We sell blind rivet nuts to workshops, fitters and home users, and want a low-priced setting kit to sell beside them. It is a plier-type hand tool with the exchangeable tooling for five thread sizes.

1. It sets aluminium rivet nuts M3, M4, M5, M6 and M8, ISO coarse thread, with unset lengths of 9, 11, 13, 15 and 18 mm. These need a pull of about 2 kN at M3, 4 kN at M5, 5.5 kN at M6 and 7 kN at M8.
2. The pull stroke is at least 5 mm. The user can shorten it to 2 mm or less, and the setting holds.
3. Hand force is at most 400 N up to M6, and 600 N with both hands at M8.
4. The span over the outside of the grips, at their middle, stays between 50 and 90 mm while pulling.
5. With M8 tooling fitted, a pull of 9 kN or a squeeze of 650 N leaves no lasting bend. Life is 20,000 settings.
6. The tool is at most 240 mm long, to fit our case, and weighs at most 0.5 kg without loose tooling.
7. Fingers need 25 mm between the lower handle and the sheet being worked on.
8. The handles open by themselves. The user frees the tool from a set insert with the fingers, and changes sizes with what is in the kit. The handles stay shut in the case with nothing extra supplied for it.
9. It lives in vans and workshops, with damp and metal dust.
10. Volume is 50,000 kits a year, at a factory cost of 10 euros or less.
11. The maker is a presswork and small metal parts shop that also moulds grips. Side tools in its presses can cut but not form, and assembly is by hand with bench presses.

## Design

**Effort, span and length pull against each other**

I start with the hand, because the brief asks for three things that fight. I allow 18 % for friction. An M6 insert at 5.5 kN and 400 N then needs a lever ratio of 5500 / (400 × 0.82) = 16.8. Over a 5 mm stroke the hand travels 84 mm. The allowed span, 50 to 90 mm, gives only 40 mm of travel, which is 8:1, and at 8:1 even an M5 insert takes 4000 / (8 × 0.82) = 610 N. No single squeeze meets both. A ratchet that pulls in several short squeezes could, but it adds a pawl, a rack and a release to a 10 euro kit. I keep one plain lever and settle the compromise openly.

The middle of the grip lies 165 mm behind the pivot, and the pulling rod 11 mm ahead of it. The short arm is 11.4 mm long and lies level at half stroke, so it swings 15 degrees either way. The stroke is 2 × 11.4 × sin 15° = 5.9 mm and the ratio about 14.5. With the grip's middle at 147 mm the ratio would be 12.9, and an M8 insert would take 7000 / (12.9 × 0.82) = 660 N, 60 N too many. To reach 16.8 with still longer handles, the grip's middle must move out to 191 mm, and the tool grows from 233 to 259 mm, too long for the case. With a shorter arm, 9.8 mm, the two holes in the lever (11.7 and 5.7 mm) are only 1.1 mm apart, and the stroke drops to 5.1 mm, which leaves nothing for play. At 11.4 mm there is 2.7 mm of steel between them. So M5 is the one-hand limit, and M6 takes both.

**Two channels instead of two bars**

Solid steel arms of 16 × 14 mm weigh about 0.41 kg each over this length, so the pair breaks the 0.5 kg limit. Folded sheet channels are lighter, and at 50,000 a year they pay for press tools. The body is a 2 mm channel, 21 mm wide, open upward. The lever is a 2.5 mm channel, 16.2 mm wide, open downward between the body's cheeks. The lever is thicker because its cheeks carry both loaded pins.

At 650 N the bending moment where the body's tail leaves the cheeks is 650 × 128 = 83,200 N·mm. With a section modulus of about 146 mm³ that is 570 MPa. Mild steel would bend, so both handles are C45, formed soft, hardened to 45 HRC and powder coated. The gap between the channels is 0.4 mm a side before coating.

The bends need care. The nose pushes up on the body's floor around a 12.5 mm hole. With an inside bend radius of 2 mm the floor has 13 mm of flat. A 3 mm radius leaves 11 mm, less than the hole. So the channel is formed in two hits with an anneal between, the second one closing the radius to one thickness.

**A pull that stays straight while the lever swings**

The lever lifts a trunnion, an 11.5 mm cross pin that rocks in its cheeks. The pull rod passes down through the trunnion and hangs on it by a collar. A hook or cam on the lever would save the pin, but would bear on a line and push the rod sideways. The trunnion still moves 0.4 mm sideways along its arc, so the socket below, 8.4 mm across, runs in a 9.2 mm guide.

The collar bears only at the ends of the trunnion's narrow seat, close to the lever's cheeks, which keeps the trunnion's bending small. That leaves about 17 mm² of contact, or 530 MPa at 9 kN, so the trunnion is 42CrMo4 at 48 HRC, and greased. Rod and socket are the same steel. They join by an M7 × 1 thread of 28.9 mm², at 311 MPa. The rod's dog point is tightened to 10 N·m on the floor of the socket's hole, which fixes 0.7 mm of end float, so knob, rod, socket and mandrel spin freely by finger.

Each mandrel screws into the socket with a left-hand M6 tail, so backing out of an insert tightens it. At 20.1 mm² and 448 MPa this tail is the most stressed thread with M8 tooling fitted, and it is on a piece the user can replace. The mandrels reach 11 to 20 mm past the nosepiece, 2 mm more than each insert.

**The nose**

The sleeve is turned from 16MnCr5, left soft so that its spigot can be rolled over inside the body. Working thrust goes through its shoulder, not the rolled rim. It stands 24 mm below the floor, and the nosepiece adds 9 mm. At its end the lower grip hangs 4.9 mm below the body's floor, so fingers have 28 mm. The socket ends 0.5 mm inside the sleeve's mouth. With the nosepiece off, the mandrel's 7 mm hexagon therefore stands outside, where the kit's flat spanner reaches it. The nosepiece screws in by M12 × 1 and has a pocket that covers the hexagon.

**Stopping, opening, staying shut**

An M6 screw through the lever's back, 30 mm behind the pivot, lands on the body and sets the stroke. A lug in a cheek could be the landing, but the maker's side tools cannot form one. I press an oblong dimple into the floor instead. The screw arrives at anything from 0 to 23 degrees, so the dimple's flat is tilted 11 degrees and the screw meets it within 12 degrees of square. Twelve turns in leave 1.4 mm of stroke. A knurled nut locks the setting. The thread is in a steel bush staked into the lever, since 2.5 mm of sheet holds too few turns.

A torsion spring of 1.5 mm wire opens the handles until the lever's chins land on the sleeve's rim. It is still wound by 45 degrees there, for 35 degrees would give 0.17 N·m against 0.15 N·m of lever weight, with little left for stiff grease. Shutting the handles winds it by 38 degrees more, 30 from the lever and 8 from the tilt of the lower leg. It then gives 0.41 N·m, about 1,240 MPa in the wire and 1,430 at the inside of the coil. Hard-drawn wire of grade SH, with a tensile strength of about 2,100 MPa, bears that at rest; its fatigue is still to be worked out. For the case, the spanner's bent ends, 50 mm apart, hook over the closed grips.

**Making and assembling**

Rod, socket, pivot pin, stop screw, bush and mandrels start as cold-headed blanks, which wastes little alloy steel at this volume. Sleeve, trunnion, knob, nut and nosepieces are turned. The grips are TPE moulded over the tails. A 6 × 16 mm dowel and an M4 washer are bought.

The grips go on first and the sleeve is staked into the body. The lever takes its bush, spring, dowel and trunnion, then the rod, socket and knob. This group is lowered between the cheeks, which also hold trunnion and dowel in. The pivot pin is pushed through and riveted over its washer. The stop screw, with its nut on, goes in last.

**Check against the brief**

Sizes and insert lengths: met, M3 to M8, with 2 mm of mandrel beyond each insert. Stroke: 5.9 mm as set. Float and pin play can take up to 1.5 mm of it, but backing out the stop screw lets the lever swing 5.4 degrees further, which gives 1.0 mm back. The 5.4 mm left meets the 5 asked only if the loaded parts give less than 0.4 mm, which must be calculated. Shortest stroke: met, 1.4 mm of the 2 allowed; the nut's hold is to be tested.

Hand force: M5 takes 4000 / (14.5 × 0.82) = 336 N. M6 takes 463 N, so the 400 N target is missed. M8 takes 7000 / (14.5 × 0.82) = 589 N at mid-grip, within 600 N only if the 18 % holds. The M8 force must still be measured, for friction of 20 % instead of 18 % already takes it past 600 N, and the handles must then grow into the 7 mm left in the case.

Span: missed at both ends, 128 mm open and 44 mm shut. It falls below 90 mm after 2.7 mm of pull. This is the price of the ratio and the single squeeze; the 18 mm of handle that M8 needs accounts for 9 mm of the open span. Only the ratchet would cure both the span and M6. The model below doesn't have it, and its pawl, rack and release would have to be worked out and costed, so the buyer must say whether to pay for it or to take M6 with both hands and this span.

Strength at 9 kN and 650 N: to be tested. One weak spot is the 5 mm strip of floor ahead of the sleeve's hole, where I estimate local peaks near 1,040 MPa at 9 kN, against a yield of about 1,200. At the end of the stroke, where the ratio is 15, a squeeze of 650 N pulls 8.0 kN with the friction allowed; with none at all it would pull 9.8 kN and raise the peaks to about 1,130 MPa. That is too close for an estimate, so the strip needs a detailed stress calculation. The other is the pivot pin, at about 780 MPa in bending at 9 kN: it must be case-hardened, with a soft rivet end, and its core strength checked. The M3 mandrel is outside this case: it yields near 5.8 kN, so the user must set the stop for small sizes, and the kit still lacks a card of settings. Life of 20,000 settings: to be tested.

Length: met, 233 of 240 mm. Mass: estimated at 0.45 kg, to be weighed. Finger room: met, 28 mm for the 25 needed. Finger release and size changes: provided for, release torque to be tested. Self-opening: the spring gives about 0.22 N·m with the handles open, against about 0.15 N·m of lever weight; to be tested with grease. Staying shut: met, by the spanner, whose 50 mm takes the 42 to 48 mm of the grips with the stop screw set back to the full stroke. Corrosion: zinc, chrome, powder and black finishes, to be tested; the blackened pieces rely on grease or oil. Metal dust: the greased joints lie open to it, so their wear must be tested with dust.

Cost: not costed. Pressed handles, headed blanks, staked joints and a spanner that doubles as a clip serve it.

I will not release the design until the tests and calculations named above are passed, the card of settings is added, the kit is costed and the buyer has answered on the ratchet.

design.py (build123d, millimetres) builds the pieces and their assembly, and ends with product, the parts list, where each made piece names the folder of its shop programs. Its other words: bodies: what moves as one, the first standing still; joins: how the copies of a body hold; joints: a tree, each at 0 in the pose drawn; after: joints that move first; holds_by: the pair that keeps a setting, or hand, or load; stops: copies that meet at the end of a range; loops: pins that close a linkage; springs: their two ends; order: each copy with the way it comes from, and how far; show: about six seconds of the product at work; stands: false if it is held, hung or bolted down; comes_out: pulls right out; beside: lies by the product; in_place: wound, tied or threaded where it sits; yearly: how many are made in a year; spec: the ratings, loads, sizes and flows of such a product.

FILE: design.py
"""Plier-type hand rivet nut setter, M3 to M8. Threads and knurls are drawn plain."""

from functools import cache
from math import acos, atan2, cos, degrees, hypot, radians, sin, tan

from build123d import *


# Linkage: the rod stands on the z axis, and the short arm lies level at half stroke
OPEN = 30  # swing of the lever
ARM = 11  # pivot to rod
PLAY, FLOAT, EDGE, BREAK = 0.2, 0.1, 0.5, 0.3  # pins in their holes; unused, as spigots fill theirs; chamfers, large and small

# Handles: x from the pivot, z from the outside of the back
SHEET, LEVER_SHEET, COAT = 2, 2.5, 0.06  # the lever's cheeks carry both pins, so it is thicker
BEND = 1  # inside radius, in thicknesses: tight bends bring the sleeve's thrust close to the body's cheeks
BODY_W, BODY_DEPTH, BODY_PIVOT, BODY_SAG = 21, 12.5, 18.5, 1.5  # sag: of the tail's round back past the flat one
LEVER_W, LEVER_DEPTH, LEVER_PIVOT, LEVER_SAG = 16.2, 14.3, 21.5, -0.5
BODY, LEVER = (BODY_W, BODY_SAG, SHEET), (LEVER_W, LEVER_SAG, LEVER_SHEET)
TAPER_X, TIP_X, TIP_R, SPLAY = 104, 209, 18, 2.3
BLEND = [(124, 0, 0), (128, 0, 0.1), (132, 0, 0.4), (136, 0.1, 0.6), (140, 0.4, 0.5), (144, 0.8, 0.2), (148, 0.97, 0), (152, 1, 0)]  # x, roundness, swell
FRONT_X, CHEEK_X, CHEEK_H, CHEEK_R, THROAT_R = -22.5, 17, 32.5, 10, 14
BROW_X, BROW_R, THROAT_X, HEEL_ANGLE = -21, 17, 38, 42
CHIN_R, HEEL_R = 11, 6  # lower edge of the lever's cheeks
NOTCH_W = 11  # in the lever's back, passes the rod's collar
DENT_AT, DENT_ANGLE, DENT_L, DENT_W, DENT_R = (25, 8.6), 45, 9.5, 4, 1
GRIP_X, SKIN, LIP_R, CUFF_R, DRAFT = 120.5, 1.1, 1.5, 0.8, 1

# Pivot pin, greased; riveted over a washer on its shoulder, it ties the body's cheeks together without pinching the lever
PIN_HEAD_D, PIN_HEAD_H = 10, 2.2
PIN_D, SHANK_D, RIVET_D, RIVET_H = 5.5, 4.2, 6.3, 1.5
WASHER_D, WASHER_BORE, WASHER_T = 9, 4.3, 0.8  # ISO 7089 M4

# Nose
NOSE_L, SLEEVE_D, NOSE_CHAMFER = 24, 16, (1.2, 2.5)
SPIGOT_D, STAKE_D, STAKE_H = 12.5, 14.5, 1.2
GUIDE_D, SPIGOT_BORE, SPIGOT_BORE_Z = 9.2, 10.5, 20  # the guide leaves room for the trunnion's arc, and ends well below the rolled rim
NOSE_THREAD, NOSE_THREAD_L, NOSE_DRILL, NOSE_DRILL_L = 12, 10.5, 11, 12.5  # M12 x 1 holds a nosepiece, the end face takes its thrust

# Puller, greased
TRUNNION_D, TRUNNION_L, SEAT_D, SEAT_H, SINK_D = 11.5, 16.4, 12, 4.5, 8.6  # the narrow seat bears at its ends only, next to the lever's cheeks
ROD_D, ROD_TOP = 6, 31  # top: above the underside of the collar
COLLAR_D, COLLAR_H, ROD_AF, ROD_HEX_H, ROOT_R = 10.7, 4, 5, 3.5, 0.8  # the hexagon is the rod's tip, which the knob covers
JOURNAL_D, ROD_THREAD_L, SPARE_THREAD = 7, 7, 1.5  # M7 x 1, stronger than a mandrel's tail
DOG_D, DOG_L, END_FLOAT = 5.5, 4, 0.7  # the dog point is torqued against the floor of the socket's hole, which fixes the float
SOCKET_AF, SOCKET_HEX_H, CORNER_D, CONE_L, SOCKET_D = 9, 11.5, 9.7, 1, 8.4  # a spanner takes the hexagon below the lever's chins; round corners clear the sleeve
SOCKET_Z, MOUTH_D, MOUTH_L, TAPPED_L = 0.5, 6.2, 1.7, 12  # it ends at the sleeve's mouth; its own clears the run-out of a mandrel's thread
KNOB_D, KNOB_H, HUB_D, HUB_H = 16.5, 9, 11, 2
KNOB_BORE, KNOB_GRIP, KNOB_DRILL, KNOB_DRILL_L = 5.9, 8, 5.7, 8.6  # reamed, and pressed on the rod's knurl

# Stroke stop, M6
STOP_X, STOP_D, STOP_L, STOP_HEAD_D, STOP_HEAD_H = 30, 6, 53.5, 12, 3
STOP_TIP_D, STOP_TIP_L = 4.8, 25
TURNS_IN, TURNS_OUT = 12, 37  # to the shortest stroke; right out of the bush, though it only slides after 8
NUT_D, NUT_H = 16, 3.5
BUSH_D, BUSH_BORE, BUSH_RIM_D, BUSH_RIM_H = 8.5, 6.6, 10, 1  # the staked spigot is bored clear of the screw
BUSH_FLANGE_D, BUSH_FLANGE_H = 10, 6  # holds all the thread
PAD_X, PAD_H, PAD_L, PAD_W, PAD_SLOPE, PAD_R = 34, 2.6, 9.5, 5.5, 45, 1  # an oblong dimple in the body's floor, on whose flat the screw lands
PAD_TILT = 11  # so the screw meets it within the angle of friction at every setting

# Return spring
WIRE, COIL_R, COIL_PITCH = 1.5, 4.1, 1.6
COIL_TURNS, LEG, LEG_LIFT, PRELOAD = 5, 60, 0.5, 45  # lift: in the corner of the lever; preload in degrees
DOWEL_AT, DOWEL_D, DOWEL_L = (15.5, -1.5), 6, 16  # from the pivot, along and across the lever

# Exchangeable mandrels and nosepieces, and their spanner; they lie behind the tool
THREADS = {3: (0.5, 11, 4.3), 4: (0.7, 13, 4.3), 5: (0.8, 15, 5.2), 6: (1, 17, 5.2), 8: (1.25, 20, 6.9)}  # ISO coarse: pitch, reach past the nosepiece, wire
ALLOWANCE = 0.04  # on the pitch diameter of a rolled thread, for ISO 965 6g
TAIL_D, TAIL_L, RUN_OUT = 6, 9, 1  # M6 left-hand tail for the socket
HEX_AF, HEX_H, NECK_L = 7, 3.5, 1.5  # the hexagon stands below the sleeve, where the spanner reaches it
ANVIL_D, ANVIL_H, STUB_L, RELIEF_D, RELIEF_L, POCKET_D = 14, 9, 7.5, 10.6, 2, 9  # the pocket takes the socket's end and the hexagon
SPANNER_SPAN, SPANNER_W, SPANNER_LEG, SPANNER_R = 50, 16, 18, 2  # its bent ends hook over the closed grips
JAW_X, JAW_DEPTH, HANG_D = 14, 9, 5
KIT_X, KIT_Y, KIT_PITCH, KIT_ANGLE, SPANNER_AT = 8, 65, 28, 28, (-34, 80)

PIVOT_Z = NOSE_L + BODY_PIVOT
RIM_Z = NOSE_L + SHEET + STAKE_H
RISE = ARM * tan(radians(OPEN / 2))  # half the stroke
TRUNNION_Z = PIVOT_Z - RISE
JOURNAL_L = SEAT_H + TRUNNION_D / 2 + END_FLOAT
SOCKET_TOP = TRUNNION_Z + SEAT_H - JOURNAL_L
SOCKET_L = SOCKET_TOP - SOCKET_Z
FLOOR_DEPTH = ROD_THREAD_L + DOG_L  # of the socket's hole for the rod
ROD_TAPPED_L = FLOOR_DEPTH - 1.5
MANDREL_L = SOCKET_Z + ANVIL_H  # from the socket to the nosepiece's face
POCKET_Z = SOCKET_Z - HEX_H - NECK_L
TRUNNION_AT = Vector(-ARM, -RISE).rotate(Axis.Z, -OPEN)
LEVER_HOLES = [(x, LEVER_PIVOT - up, d + PLAY) for x, up, d in ((TRUNNION_AT.X, TRUNNION_AT.Y, TRUNNION_D), (0, 0, PIN_D), (*DOWEL_AT, DOWEL_D))]
NOTCH_END = (NOTCH_W / 2 - ARM) / cos(radians(OPEN)) + LEVER_PIVOT * tan(radians(OPEN))
# With the handles open, the lever's chins stand on the sleeve's rim
CHIN_H = LEVER_PIVOT + CHIN_R - (RIM_Z + COAT - PIVOT_Z + CHIN_R - (BROW_X + CHIN_R) * sin(radians(OPEN))) / cos(radians(OPEN))
LANDING_Z = SHEET + PAD_H - (PAD_X - STOP_X - STOP_TIP_D / 2 + BREAK) * tan(radians(PAD_TILT))  # of the screw's tip at the full stroke
UP, DOWN = (Align.CENTER, Align.CENTER, Align.MIN), (Align.CENTER, Align.CENTER, Align.MAX)


def edge_height(depth, x):
    """Of a handle's wall, where it tapers."""
    return depth - (x - TAPER_X) * tan(radians(SPLAY))


def tail(depth, grow=0):
    return [(TIP_X + grow, edge_height(depth + grow, TIP_X + grow), TIP_R + grow), (TIP_X + grow, -TIP_R, 0)]


# Side outlines, as corners (x, z, radius)
BODY_SIDE = [(FRONT_X, -TIP_R, 0), (FRONT_X, CHEEK_H, CHEEK_R), (CHEEK_X, CHEEK_H, CHEEK_R),
             (CHEEK_X + CHEEK_H - BODY_DEPTH, BODY_DEPTH, THROAT_R), (TAPER_X, BODY_DEPTH, 0), *tail(BODY_DEPTH)]
LEVER_SIDE = [(0, -TIP_R, 0), (0, -EDGE, 0), (BROW_X, -EDGE, BROW_R), (BROW_X, CHIN_H, CHIN_R),
              (THROAT_X - (CHIN_H - LEVER_DEPTH) / tan(radians(HEEL_ANGLE)), CHIN_H, HEEL_R),
              (THROAT_X, LEVER_DEPTH, THROAT_R), (TAPER_X, LEVER_DEPTH, 0), *tail(LEVER_DEPTH)]


def side(corners):
    """A side outline, right across a handle."""
    with BuildPart() as slab:
        with BuildSketch(Plane.XZ) as outline:
            Polygon(*[c[:2] for c in corners], align=None)
            for x, z, radius in corners:
                if radius:
                    fillet(outline.vertices().sort_by_distance((x, z))[0], radius)
        extrude(amount=BODY_W, both=True)
    return slab.part


def u_section(x, width, radius, z, draft):
    """The outline of a channel across x, its back at z."""
    top = CHEEK_H + 10
    low, high = (width / 2 + (h - BODY_DEPTH) * tan(radians(draft)) for h in (z, top))
    with BuildSketch(Plane.YZ.offset(x)) as section:
        Polygon((-low, z), (low, z), (high, top), (-high, top), align=None)
        fillet(section.vertices().group_by(Axis.Y)[0], radius)
    return section.sketch.face()


@cache
def form(handle, inset=0, draft=0):
    """The solid within a handle's outer face, moved in by inset: flat back, blend, round tail."""
    width, sag, sheet = handle
    flat, full = (BEND + 1) * sheet - inset, width / 2 - EDGE - inset
    blend = [u_section(x, width - 2 * inset, flat + part * (full - flat), inset - part * sag - swell, draft) for x, part, swell in BLEND]
    with BuildPart() as bar:
        loft(blend)
        extrude(blend[0], BLEND[0][0] - FRONT_X + 10, dir=(-1, 0, 0))
        extrude(blend[-1], TIP_X - BLEND[-1][0] + 10, dir=(1, 0, -tan(radians(SPLAY))))
    return bar.part


def ends(builder):
    """The lowest and the highest edge of a round piece."""
    edges = builder.edges().sort_by(Axis.Z)
    return [edges[0], edges[-1]]


def inner_edge(builder):
    """Where a shank meets its head, at z = 0."""
    return builder.edges().filter_by(GeomType.CIRCLE).filter_by_position(Axis.Z, 0, 0).sort_by(SortBy.RADIUS)[0]


def hexagon(across, z, height):
    with BuildPart() as prism:
        with BuildSketch(Plane.XY.offset(z)):
            RegularPolygon(across / 2, 6, major_radius=False)
        extrude(amount=height)
    return prism.part


@cache
def body_form(inset):
    """The body's form, with the stop screw's dimple."""
    walls = 2 * (SHEET - inset) * tan(radians(PAD_SLOPE / 2))
    with BuildPart() as pad:
        with BuildSketch(Plane(Location((PAD_X, 0, SHEET + PAD_H), (0, -PAD_TILT, 0))).offset(inset - SHEET)):
            SlotOverall(PAD_L - walls, PAD_W - walls)
        extrude(amount=-2 * PAD_H, taper=PAD_SLOPE - 90)
        fillet(pad.faces().sort_by(Axis.Z)[-1].edges(), PAD_R + inset)
    with BuildPart() as bar:
        add(form(BODY, inset))
        add(pad.part, mode=Mode.SUBTRACT)
        fillet(bar.edges(Select.NEW), PAD_R + SHEET - inset)
    return bar.part


@cache
def make_body():
    with BuildPart() as body:
        add(body_form(0))
        add(body_form(SHEET), mode=Mode.SUBTRACT)
        add(side(BODY_SIDE), mode=Mode.INTERSECT)
        with Locations(Plane.XZ * Pos(0, BODY_PIVOT)):
            Cylinder((PIN_D + PLAY) / 2, BODY_W, mode=Mode.SUBTRACT)
        with Locations((-ARM, 0)):
            Hole(SPIGOT_D / 2)
        with BuildSketch(Plane.XZ), Locations(DENT_AT):
            RectangleRounded(DENT_L, DENT_W, DENT_R, rotation=DENT_ANGLE)
        extrude(amount=BODY_W, mode=Mode.SUBTRACT)
    return body.part


@cache
def make_lever():
    with BuildPart() as lever:
        add(form(LEVER))
        add(form(LEVER, LEVER_SHEET), mode=Mode.SUBTRACT)
        add(side(LEVER_SIDE), mode=Mode.INTERSECT)
        with BuildSketch(), Locations((BROW_X, 0)):
            SlotOverall(2 * (NOTCH_END - BROW_X), NOTCH_W)
        extrude(amount=(BEND + 1) * LEVER_SHEET, mode=Mode.SUBTRACT)
        for x, z, d in LEVER_HOLES:
            with Locations(Plane.XZ * Pos(x, z)):
                Cylinder(d / 2, LEVER_W, mode=Mode.SUBTRACT)
        with Locations((STOP_X, 0)):
            Hole(BUSH_D / 2)
    return lever.part


@cache
def skin(handle, depth):
    """The outside of a grip, which covers both faces of its handle."""
    with BuildPart() as grip:
        add(form(handle, -SKIN, DRAFT))
        add(form(handle, handle[2] + SKIN, DRAFT), mode=Mode.SUBTRACT)
        add(side([(GRIP_X, -TIP_R, 0), (GRIP_X, edge_height(depth + SKIN, GRIP_X), 0), *tail(depth, SKIN)]), mode=Mode.INTERSECT)
        lips = [e for f in grip.faces() if abs(f.normal_at().Y) < 1e-6 and f.center().X > GRIP_X + 1 and f.bounding_box().max.Z > depth / 2 for e in f.edges()]
        fillet([e for e in lips if lips.count(e) == 1 and e.center().X > GRIP_X + 1], LIP_R)
        fillet(grip.faces().sort_by(Axis.X)[0].edges(), CUFF_R)
    return grip.part


def make_body_grip():
    return skin(BODY, BODY_DEPTH) - make_body()


def make_lever_grip():
    return skin(LEVER, LEVER_DEPTH) - make_lever()


def make_sleeve():
    """Its rim is rolled outward over a pilot, into the corners of the body's channel."""
    with BuildPart() as sleeve:
        with Locations((0, 0, RIM_Z)):
            Cylinder(STAKE_D / 2, STAKE_H, align=DOWN)
        add(Pos(ARM, 0, NOSE_L) * form(BODY, SHEET), mode=Mode.INTERSECT)
        Cylinder(SPIGOT_D / 2, RIM_Z, align=UP)
        Cylinder(SLEEVE_D / 2, NOSE_L, align=UP)
        chamfer(ends(sleeve)[0], *NOSE_CHAMFER[::-1])
        with Locations((0, 0, RIM_Z)):
            CounterBoreHole(GUIDE_D / 2, SPIGOT_BORE / 2, RIM_Z - SPIGOT_BORE_Z)
        Cylinder(NOSE_DRILL / 2, NOSE_DRILL_L, align=UP, mode=Mode.SUBTRACT)
        Cylinder(NOSE_THREAD / 2, NOSE_THREAD_L, align=UP, mode=Mode.SUBTRACT)
    return sleeve.part


def make_trunnion():
    with BuildPart() as trunnion:
        Cylinder(TRUNNION_D / 2, TRUNNION_L, rotation=(90, 0, 0))
        chamfer(trunnion.edges().filter_by(GeomType.CIRCLE), EDGE / 2)
        with Locations((0, 0, SEAT_H)):
            Cylinder(SEAT_D / 2, SEAT_H, align=UP, mode=Mode.SUBTRACT)
            CounterSinkHole((JOURNAL_D + PLAY) / 2, SINK_D / 2, counter_sink_angle=90)
    return trunnion.part


def make_pull_rod():
    with BuildPart() as rod:
        Cylinder(JOURNAL_D / 2, JOURNAL_L + ROD_THREAD_L, align=DOWN)
        chamfer(ends(rod)[0], (JOURNAL_D - DOG_D) / 2)
        Cylinder(COLLAR_D / 2, COLLAR_H, align=UP)
        fillet(inner_edge(rod), ROOT_R)
        Cylinder(ROD_D / 2, ROD_TOP - ROD_HEX_H, align=UP)
        add(hexagon(ROD_AF, ROD_TOP, -ROD_HEX_H))
        Cylinder(DOG_D / 2, JOURNAL_L + FLOOR_DEPTH, align=DOWN)
        chamfer(ends(rod)[0], BREAK)
    return rod.part


def make_socket():
    """Tapped left-hand below, so that backing out of an insert tightens the mandrel."""
    with BuildPart() as socket:
        Cylinder(SOCKET_D / 2, SOCKET_L, align=DOWN)
        chamfer(ends(socket)[0], BREAK)
        Cylinder(CORNER_D / 2, SOCKET_HEX_H, align=DOWN)
        with Locations((0, 0, -SOCKET_HEX_H)):
            Cone(SOCKET_D / 2, CORNER_D / 2, CONE_L, align=DOWN)
        add(hexagon(SOCKET_AF, 0, -SOCKET_L), mode=Mode.INTERSECT)
        CounterBoreHole((JOURNAL_D - 1) / 2, JOURNAL_D / 2, ROD_TAPPED_L, FLOOR_DEPTH)
        with Locations((0, 0, -SOCKET_L)):
            Cylinder((TAIL_D - 1) / 2, TAPPED_L + 2, align=UP, mode=Mode.SUBTRACT)
            Cylinder(TAIL_D / 2, TAPPED_L, align=UP, mode=Mode.SUBTRACT)
            Cylinder(MOUTH_D / 2, MOUTH_L, align=UP, mode=Mode.SUBTRACT)
    return socket.part


def make_knob():
    """The rim has a diamond knurl."""
    with BuildPart() as knob:
        with Locations((0, 0, HUB_H)):
            Cylinder(KNOB_D / 2, KNOB_H, align=UP)
        chamfer(ends(knob), EDGE)
        Cylinder(HUB_D / 2, HUB_H, align=UP)
        Cylinder(KNOB_BORE / 2, KNOB_GRIP, align=UP, mode=Mode.SUBTRACT)
        Cylinder(KNOB_DRILL / 2, KNOB_DRILL_L, align=UP, mode=Mode.SUBTRACT)
    return knob.part


DOME = TangentArc((0, PIN_HEAD_H), (PIN_HEAD_D / 2, EDGE), tangent=(1, 0))


def make_pivot_pin():
    with BuildPart() as pin:
        with BuildSketch(Plane.XZ):
            with BuildLine():
                Polyline(DOME @ 0, (0, 0), (PIN_HEAD_D / 2, 0), DOME @ 1)
                add(DOME)
            make_face()
        revolve(axis=Axis.Z)
        Cylinder(PIN_D / 2, BODY_W, align=DOWN)
        fillet(inner_edge(pin), BREAK)
        Cylinder(SHANK_D / 2, BODY_W + WASHER_T, align=DOWN)
        with Locations((0, 0, -BODY_W - WASHER_T)):
            Cylinder(RIVET_D / 2, RIVET_H, align=DOWN)
        fillet(ends(pin)[0], RIVET_H / 2)
    return pin.part


def make_washer():
    with BuildPart() as washer:
        Cylinder(WASHER_D / 2, WASHER_T, align=UP)
        Hole(WASHER_BORE / 2)
    return washer.part


def make_stop_screw():
    """The head is knurled, the tip plain."""
    with BuildPart() as screw:
        Cylinder(STOP_HEAD_D / 2, STOP_HEAD_H, align=UP)
        chamfer(ends(screw), EDGE)
        Cylinder(STOP_D / 2, STOP_L - STOP_TIP_L, align=DOWN)
        chamfer(ends(screw)[0], EDGE)
        Cylinder(STOP_TIP_D / 2, STOP_L, align=DOWN)
        chamfer(ends(screw)[0], BREAK)
    return screw.part


def make_lock_nut():
    """The rim is knurled."""
    with BuildPart() as nut:
        Cylinder(NUT_D / 2, NUT_H, align=UP)
        chamfer(ends(nut), EDGE)
        Hole(STOP_D / 2)
    return nut.part


def make_stop_bush():
    """Staking beds its flange in the corners of the lever's channel, which keeps it from turning."""
    with BuildPart() as bush:
        Cylinder(BUSH_FLANGE_D / 2, BUSH_FLANGE_H, align=DOWN)
        chamfer(ends(bush)[0], EDGE)
        add(Location((-STOP_X, 0, LEVER_SHEET), (180, 0, 0)) * form(LEVER, LEVER_SHEET), mode=Mode.INTERSECT)
        Cylinder(BUSH_D / 2, 2 * LEVER_SHEET)
        with Locations((0, 0, LEVER_SHEET + BUSH_RIM_H)):
            Cylinder(BUSH_RIM_D / 2, BUSH_RIM_H, align=DOWN)
            CounterBoreHole(STOP_D / 2, BUSH_BORE / 2, BUSH_RIM_H + LEVER_SHEET + EDGE)
    return bush.part


def make_dowel():
    with BuildPart() as dowel:
        Cylinder(DOWEL_D / 2, DOWEL_L, align=UP)
        chamfer(ends(dowel), DOWEL_D / 10)
    return dowel.part


def leg_angle(gap):
    """Of a spring leg whose tip lies on a face at gap from the coil's centre."""
    return degrees(atan2(LEG, COIL_R) - acos((gap - WIRE / 2) / hypot(LEG, COIL_R)))


# The coil leans on its dowel; one leg presses on the body's floor, the other into the corner of the lever's back
COIL = Vector(DOWEL_AT[0] + COIL_R - (WIRE + DOWEL_D) / 2, DOWEL_AT[1])
COIL_OPEN = COIL.rotate(Axis.Z, OPEN)
LOW_LEG = -leg_angle(COIL_OPEN.Y + BODY_PIVOT - SHEET)
HIGH_LEG = OPEN + leg_angle(LEVER_PIVOT - LEVER_SHEET - LEG_LIFT - COIL.Y)
WOUND = 360 * COIL_TURNS + 180 + LOW_LEG - HIGH_LEG
COIL_L = COIL_PITCH * WOUND / 360
TURNS = Helix(COIL_PITCH, COIL_L, COIL_R, center=(0, 0, -COIL_L / 2), lefthand=True)
LOW_TIP, HIGH_TIP = TURNS @ 0 + Vector(0, LEG), TURNS @ 1 + Vector(0, -LEG).rotate(Axis.Z, -WOUND)


def make_spring():
    with BuildPart() as spring:
        with BuildLine():
            Line(LOW_TIP, TURNS @ 0)
            add(TURNS)
            Line(TURNS @ 1, HIGH_TIP)
        with BuildSketch(Plane(LOW_TIP, z_dir=(0, -1, 0))):
            Circle(WIRE / 2)
        sweep(is_frenet=True)
    return spring.part


def pitch_of(d):
    return THREADS[d][0] if d in THREADS else 1


def rolling_d(d):
    """Of the blank on which a thread is rolled."""
    return d - 0.65 * pitch_of(d) - ALLOWANCE

def make_mandrel(d):
    """From its seat under the socket: the left-hand M6 tail above; the hexagon, a cone and the insert's thread below."""
    pitch, reach, wire = THREADS[d]
    tail_r, blank_r, neck, tip = rolling_d(TAIL_D) / 2, rolling_d(d) / 2, -HEX_H - NECK_L, -MANDREL_L - reach
    with BuildPart() as mandrel:
        with BuildSketch(Plane.XZ):
            Polygon((0, tip), (d / 2, tip), (d / 2, neck - pitch), (blank_r, neck - pitch), (blank_r, neck), (max(wire / 2, blank_r), -HEX_H),
                    (tail_r, -HEX_H), (tail_r, RUN_OUT), (TAIL_D / 2, RUN_OUT), (TAIL_D / 2, TAIL_L), (0, TAIL_L), align=None)
        revolve(axis=Axis.Z)
        chamfer(ends(mandrel), EDGE)
        add(hexagon(HEX_AF, 0, -HEX_H))
    return mandrel.part


def make_nosepiece(d):
    """From its seat under the sleeve: the M12 x 1 stub above, the knurled anvil below."""
    with BuildPart() as nosepiece:
        Cylinder(RELIEF_D / 2, RELIEF_L, align=UP)
        with Locations((0, 0, RELIEF_L)):
            Cylinder(NOSE_THREAD / 2, STUB_L - RELIEF_L, align=UP)
        Cylinder(ANVIL_D / 2, ANVIL_H, align=DOWN)
        chamfer(ends(nosepiece), EDGE)
        with Locations((0, 0, STUB_L)):
            CounterBoreHole((d + PLAY) / 2, POCKET_D / 2, STUB_L - POCKET_Z)
    return nosepiece.part

def make_spanner():
    """A strip with both ends bent up, and an open jaw in its side."""
    with BuildPart() as spanner:
        for inset, mode in ((0, Mode.ADD), (SHEET, Mode.SUBTRACT)):
            with BuildSketch(Plane.XZ) as section, Locations((0, inset)):
                Rectangle(SPANNER_SPAN + 2 * (SHEET - inset), SPANNER_LEG, align=(Align.CENTER, Align.MIN))
                fillet(section.vertices().group_by(Axis.Y)[0], (BEND + 1) * SHEET - inset)
            extrude(amount=SPANNER_W / 2, both=True, mode=mode)
        fillet(spanner.edges().filter_by(Axis.X).group_by(Axis.Z)[-1], SPANNER_R)
        with BuildSketch():
            with Locations((JAW_X, -SPANNER_W / 2)):
                RectangleRounded(HEX_AF + PLAY, 2 * JAW_DEPTH, SHEET / 2)
            with Locations((-JAW_X, 0)):
                Circle(HANG_D / 2)
        extrude(amount=SHEET, mode=Mode.SUBTRACT)
    return spanner.part


BODY_AT = Location((ARM, 0, NOSE_L))
SWING = Location((ARM, 0, PIVOT_Z), (0, -OPEN, 0))
LEVER_AT = SWING * Location((0, 0, LEVER_PIVOT), (180, 0, 0))
STOP_AT = SWING * Location((STOP_X, 0, STOP_L - BODY_PIVOT + LANDING_Z))  # set for the full stroke
SPRING_AT = Location((ARM + COIL_OPEN.X, 0, PIVOT_Z + COIL_OPEN.Y), (90, 0, LOW_LEG - 90))
ROD_Z = SOCKET_TOP + JOURNAL_L
KIT = {d: Location((KIT_X + k * KIT_PITCH, KIT_Y, ANVIL_D / 2), (0, 0, KIT_ANGLE)) * Rotation(0, -90, 0) for k, d in enumerate(reversed(THREADS))}
STOWED = Location((0, 0, SOCKET_Z))

if __name__ == "__main__":
    assembly = Compound(children=[
        BODY_AT * make_body(),  # Body-1
        BODY_AT * make_body_grip(),  # Body grip-1
        LEVER_AT * make_lever(),  # Lever-1
        LEVER_AT * make_lever_grip(),  # Lever grip-1
        Location() * make_sleeve(),  # Sleeve-1
        Location((0, 0, TRUNNION_Z)) * make_trunnion(),  # Trunnion-1
        Location((0, 0, ROD_Z)) * make_pull_rod(),  # Pull rod-1
        Location((0, 0, SOCKET_TOP)) * make_socket(),  # Socket-1
        Location((0, 0, ROD_Z + ROD_TOP - KNOB_GRIP)) * make_knob(),  # Knob-1
        Location((ARM, -BODY_W / 2, PIVOT_Z), (90, 0, 0)) * make_pivot_pin(),  # Pivot pin-1
        Location((ARM, BODY_W / 2, PIVOT_Z), (-90, 0, 0)) * make_washer(),  # Washer-1
        STOP_AT * make_stop_screw(),  # Stop screw-1
        SWING * Location((STOP_X, 0, LEVER_PIVOT - LEVER_SHEET)) * make_stop_bush(),  # Stop bush-1
        SWING * Location((STOP_X, 0, LEVER_PIVOT + BUSH_RIM_H)) * make_lock_nut(),  # Lock nut-1
        SWING * Location((DOWEL_AT[0], DOWEL_L / 2, DOWEL_AT[1]), (90, 0, 0)) * make_dowel(),  # Dowel-1
        SPRING_AT * make_spring(),  # Spring-1
        KIT[3] * make_nosepiece(3),  # Nosepiece M3-1
        KIT[4] * make_nosepiece(4),  # Nosepiece M4-1
        KIT[5] * make_nosepiece(5),  # Nosepiece M5-1
        KIT[6] * make_nosepiece(6),  # Nosepiece M6-1
        KIT[8] * make_nosepiece(8),  # Nosepiece M8-1
        KIT[3] * STOWED * make_mandrel(3),  # Mandrel M3-1
        KIT[4] * STOWED * make_mandrel(4),  # Mandrel M4-1
        KIT[5] * STOWED * make_mandrel(5),  # Mandrel M5-1
        KIT[6] * STOWED * make_mandrel(6),  # Mandrel M6-1
        KIT[8] * STOWED * make_mandrel(8),  # Mandrel M8-1
        Location((*SPANNER_AT, 0), (0, 0, KIT_ANGLE + 90)) * make_spanner(),  # Spanner-1
    ])


def made(name, material, finish, **more):
    return {name: {"folder": name.lower().replace(" ", "_"), "material": material, "finish": finish, **more}}


def threads(male, d, start, end):
    return [{"male": male, "d": d, "pitch": pitch_of(d), "from": [0, 0, start], "to": [0, 0, end]}]


STRIP, TOUGH, DUCTILE, FREE = "steel C45", "alloy steel 42CrMo4", "case-hardening steel 16MnCr5", "free-cutting steel 11SMnPb30"
PAINTED, BLUE, BLACKENED = "#111111 paint", "#2f9df5 plastic", "blackened steel"
ACROSS = SWING.z_axis.direction
NOSEPIECES, MANDRELS = ([f"{kind} M{d}-1" for d in THREADS] for kind in ("Nosepiece", "Mandrel"))

product = {
    "name": "Hand rivet nut setter",
    "yearly": 50000,
    "pieces": {
        **made("Body", STRIP, PAINTED),
        **made("Lever", STRIP, PAINTED),
        **made("Body grip", "TPE", BLUE),
        **made("Lever grip", "TPE", BLUE),
        **made("Sleeve", DUCTILE, "zinc steel", set=True, threads=threads(False, NOSE_THREAD, 0, NOSE_THREAD_L)),
        **made("Trunnion", TOUGH, BLACKENED),
        **made("Pull rod", TOUGH, "chrome", threads=threads(True, JOURNAL_D, SPARE_THREAD - JOURNAL_L, -JOURNAL_L - ROD_THREAD_L)),
        **made("Socket", TOUGH, BLACKENED,
               threads=threads(False, JOURNAL_D, 0, -ROD_TAPPED_L) + threads(False, TAIL_D, MOUTH_L - SOCKET_L, TAPPED_L - SOCKET_L)),  # the M6 is left-hand
        **made("Knob", FREE, "chrome"),
        **made("Pivot pin", DUCTILE, "zinc steel", set=True),
        **made("Stop screw", "bolt steel 23MnB4", "zinc steel", threads=threads(True, STOP_D, -RUN_OUT, STOP_TIP_L - STOP_L)),
        **made("Stop bush", "cold-heading steel C10C", BLACKENED, set=True, threads=threads(False, STOP_D, -BUSH_FLANGE_H, -EDGE)),
        **made("Lock nut", FREE, "zinc steel", threads=threads(False, STOP_D, 0, NUT_H)),
        **made("Spring", "spring steel", BLACKENED),
        **{k: v for d in THREADS for k, v in (made(f"Nosepiece M{d}", FREE, "chrome") | made(f"Mandrel M{d}", TOUGH, BLACKENED)).items()},
        **made("Spanner", "mild steel S235", "zinc steel"),
        "Washer": {"bought": "ISO7089 M4"},
        "Dowel": {"bought": f"ISO2338 {DOWEL_D}x{DOWEL_L}"},
    },
    "bodies": {
        "frame": ["Body-1"],
        "lever": ["Lever-1", "Lever grip-1", "Stop bush-1", "Dowel-1"],
        "trunnion": ["Trunnion-1"],
        "rod": ["Pull rod-1", "Socket-1", "Knob-1"],
        "stop": ["Stop screw-1"],
        "nut": ["Lock nut-1"],
    },
    "joins": [
        ["Body grip-1", "Body-1", "overmould"],
        ["Lever grip-1", "Lever-1", "overmould"],
        ["Sleeve-1", "Body-1", "stake"],
        ["Stop bush-1", "Lever-1", "stake"],
        ["Pivot pin-1", "Washer-1", "stake"],
        ["Knob-1", "Pull rod-1", "press"],
        ["Socket-1", "Pull rod-1", "glue"],  # torqued to 10 N m on the dog point, with a dry locking patch on the thread
    ],
    "joints": [
        # The range is that of the stop screw as set; with it backed out, the lever goes on 5.4 degrees until the grips meet
        {"name": "squeeze", "type": "hinge", "on": "frame", "moves": "lever", "at": SWING.position, "axis": [0, 1, 0], "range": [0, OPEN]},
        # The socket floats in the sleeve, and only a fitted nosepiece centres the rod's lower end
        {"name": "pull", "type": "turn-slide", "on": "frame", "moves": "trunnion", "at": [0, 0, 0], "axis": [0, 0, 1], "about": [0, 1, 0]},
        {"name": "spin", "type": "hinge", "on": "trunnion", "moves": "rod", "at": [0, 0, ROD_Z], "axis": [0, 0, 1]},
        {"name": "adjust", "type": "screw", "on": "lever", "moves": "stop", "at": STOP_AT.position, "axis": -ACROSS, "pitch": 1,
         "range": [-360 * TURNS_OUT, 360 * TURNS_IN], "after": {"lock": 360 * TURNS_IN}, "comes_out": True, "holds_by": ["Lock nut-1", "Stop bush-1"]},
        # The nut runs from the bush up to the run-out of the thread, and can be taken off once the screw is out
        {"name": "lock", "type": "screw", "on": "stop", "moves": "nut", "at": STOP_AT.position, "axis": ACROSS, "pitch": 1,
         "range": [0, 360 * TURNS_IN], "holds_by": ["Lock nut-1", "Stop bush-1"]},
    ],
    "loops": [{"between": ["lever", "trunnion"], "at": [0, 0, TRUNNION_Z], "axis": [0, 1, 0]}],
    "stops": [
        {"joint": "squeeze", "at": 0, "between": ["Lever-1", "Sleeve-1"]},
        {"joint": "squeeze", "at": OPEN, "between": ["Stop screw-1", "Body-1"]},
    ],
    # The tip of the lower leg slides about 4 along the body's floor
    "springs": [{"copy": "Spring-1", "from": ["frame", (SPRING_AT * Pos(LOW_TIP)).position], "to": ["lever", (SPRING_AT * Pos(HIGH_TIP)).position]}],
    "order": [
        {"put": ["Body-1"]},
        {"put": ["Body grip-1"], "in_place": "poured"},  # injected round the handle
        {"put": ["Sleeve-1"], "from": [0, 0, -1], "travel": 10},
        {"group": "lever", "steps": [
            {"put": ["Lever-1"]},
            {"put": ["Lever grip-1"], "in_place": "poured"},  # injected round the handle
            {"put": ["Stop bush-1"], "from": -ACROSS, "travel": 30},
            {"put": ["Spring-1"], "from": -ACROSS, "travel": 45},
            {"put": ["Dowel-1"], "from": [0, -1, 0], "travel": 20},
            {"put": ["Trunnion-1"], "from": [0, -1, 0], "travel": 20},
            {"put": ["Pull rod-1"], "from": [0, 0, 1], "travel": 50},
            {"put": ["Socket-1"], "from": [0, 0, -1], "travel": 15},
            {"put": ["Knob-1"], "from": [0, 0, 1], "travel": 12},
        ]},
        {"put": ["@lever"], "from": [0, 0, 1], "travel": 50},  # the floor winds up the spring on the way
        {"put": ["Pivot pin-1"], "from": [0, -1, 0], "travel": 28},
        {"put": ["Washer-1"], "from": [0, 1, 0], "travel": 8},
        {"group": "stop", "steps": [{"put": ["Stop screw-1"]}, {"put": ["Lock nut-1"], "from": -ACROSS, "travel": 42}]},
        {"put": ["@stop"], "from": ACROSS, "travel": 40},
        {"put": NOSEPIECES, "from": [0, 0, 1], "travel": 20},
        {"put": MANDRELS, "from": KIT[3].z_axis.direction, "travel": 45},
        {"put": ["Spanner-1"], "from": [0, 0, 1], "travel": 20},
    ],
    "show": [
        {"move": {"spin": -720}, "seconds": 0.8},
        {"move": {"squeeze": OPEN}, "seconds": 1.3},
        {"move": {"squeeze": 0}, "seconds": 0.7},
        {"move": {"spin": 0}, "seconds": 0.8},
        {"move": {"lock": 8 * 360}, "seconds": 0.6},
        {"move": {"adjust": 8 * 360}, "seconds": 0.6},
        {"move": {"squeeze": OPEN / 2}, "seconds": 0.8},
        {"move": {"squeeze": 0}, "seconds": 0.6},
    ],
    "spec": {
        "work": [
            {"drive": "squeeze", "by": "hand", "out": "pull.slide", "travel": 2 * RISE, "newtons": 4000},  # up to M5 in aluminium, with one hand
            {"drive": "squeeze", "by": "arm", "out": "pull.slide", "travel": 2 * RISE, "newtons": 5500},  # M6 in aluminium, with both hands
            {"drive": "squeeze", "by": "arm", "out": "pull.slide", "travel": 2 * RISE, "newtons": 7000},  # thin-walled M8 in aluminium, with both hands
        ],
        "loads": [{"joint": "squeeze", "newtons": 650}, {"on": "Socket-1", "newtons": 9000, "way": [0, 0, -1]}],
        "mates": [["Socket-1", "M6"], ["Sleeve-1", "M12x1"], *[[name, f"M{d}"] for name, d in zip(MANDRELS, THREADS)]],  # the socket's is left-hand
    },
    "stands": False,
    "beside": NOSEPIECES + MANDRELS + ["Spanner-1"],
}
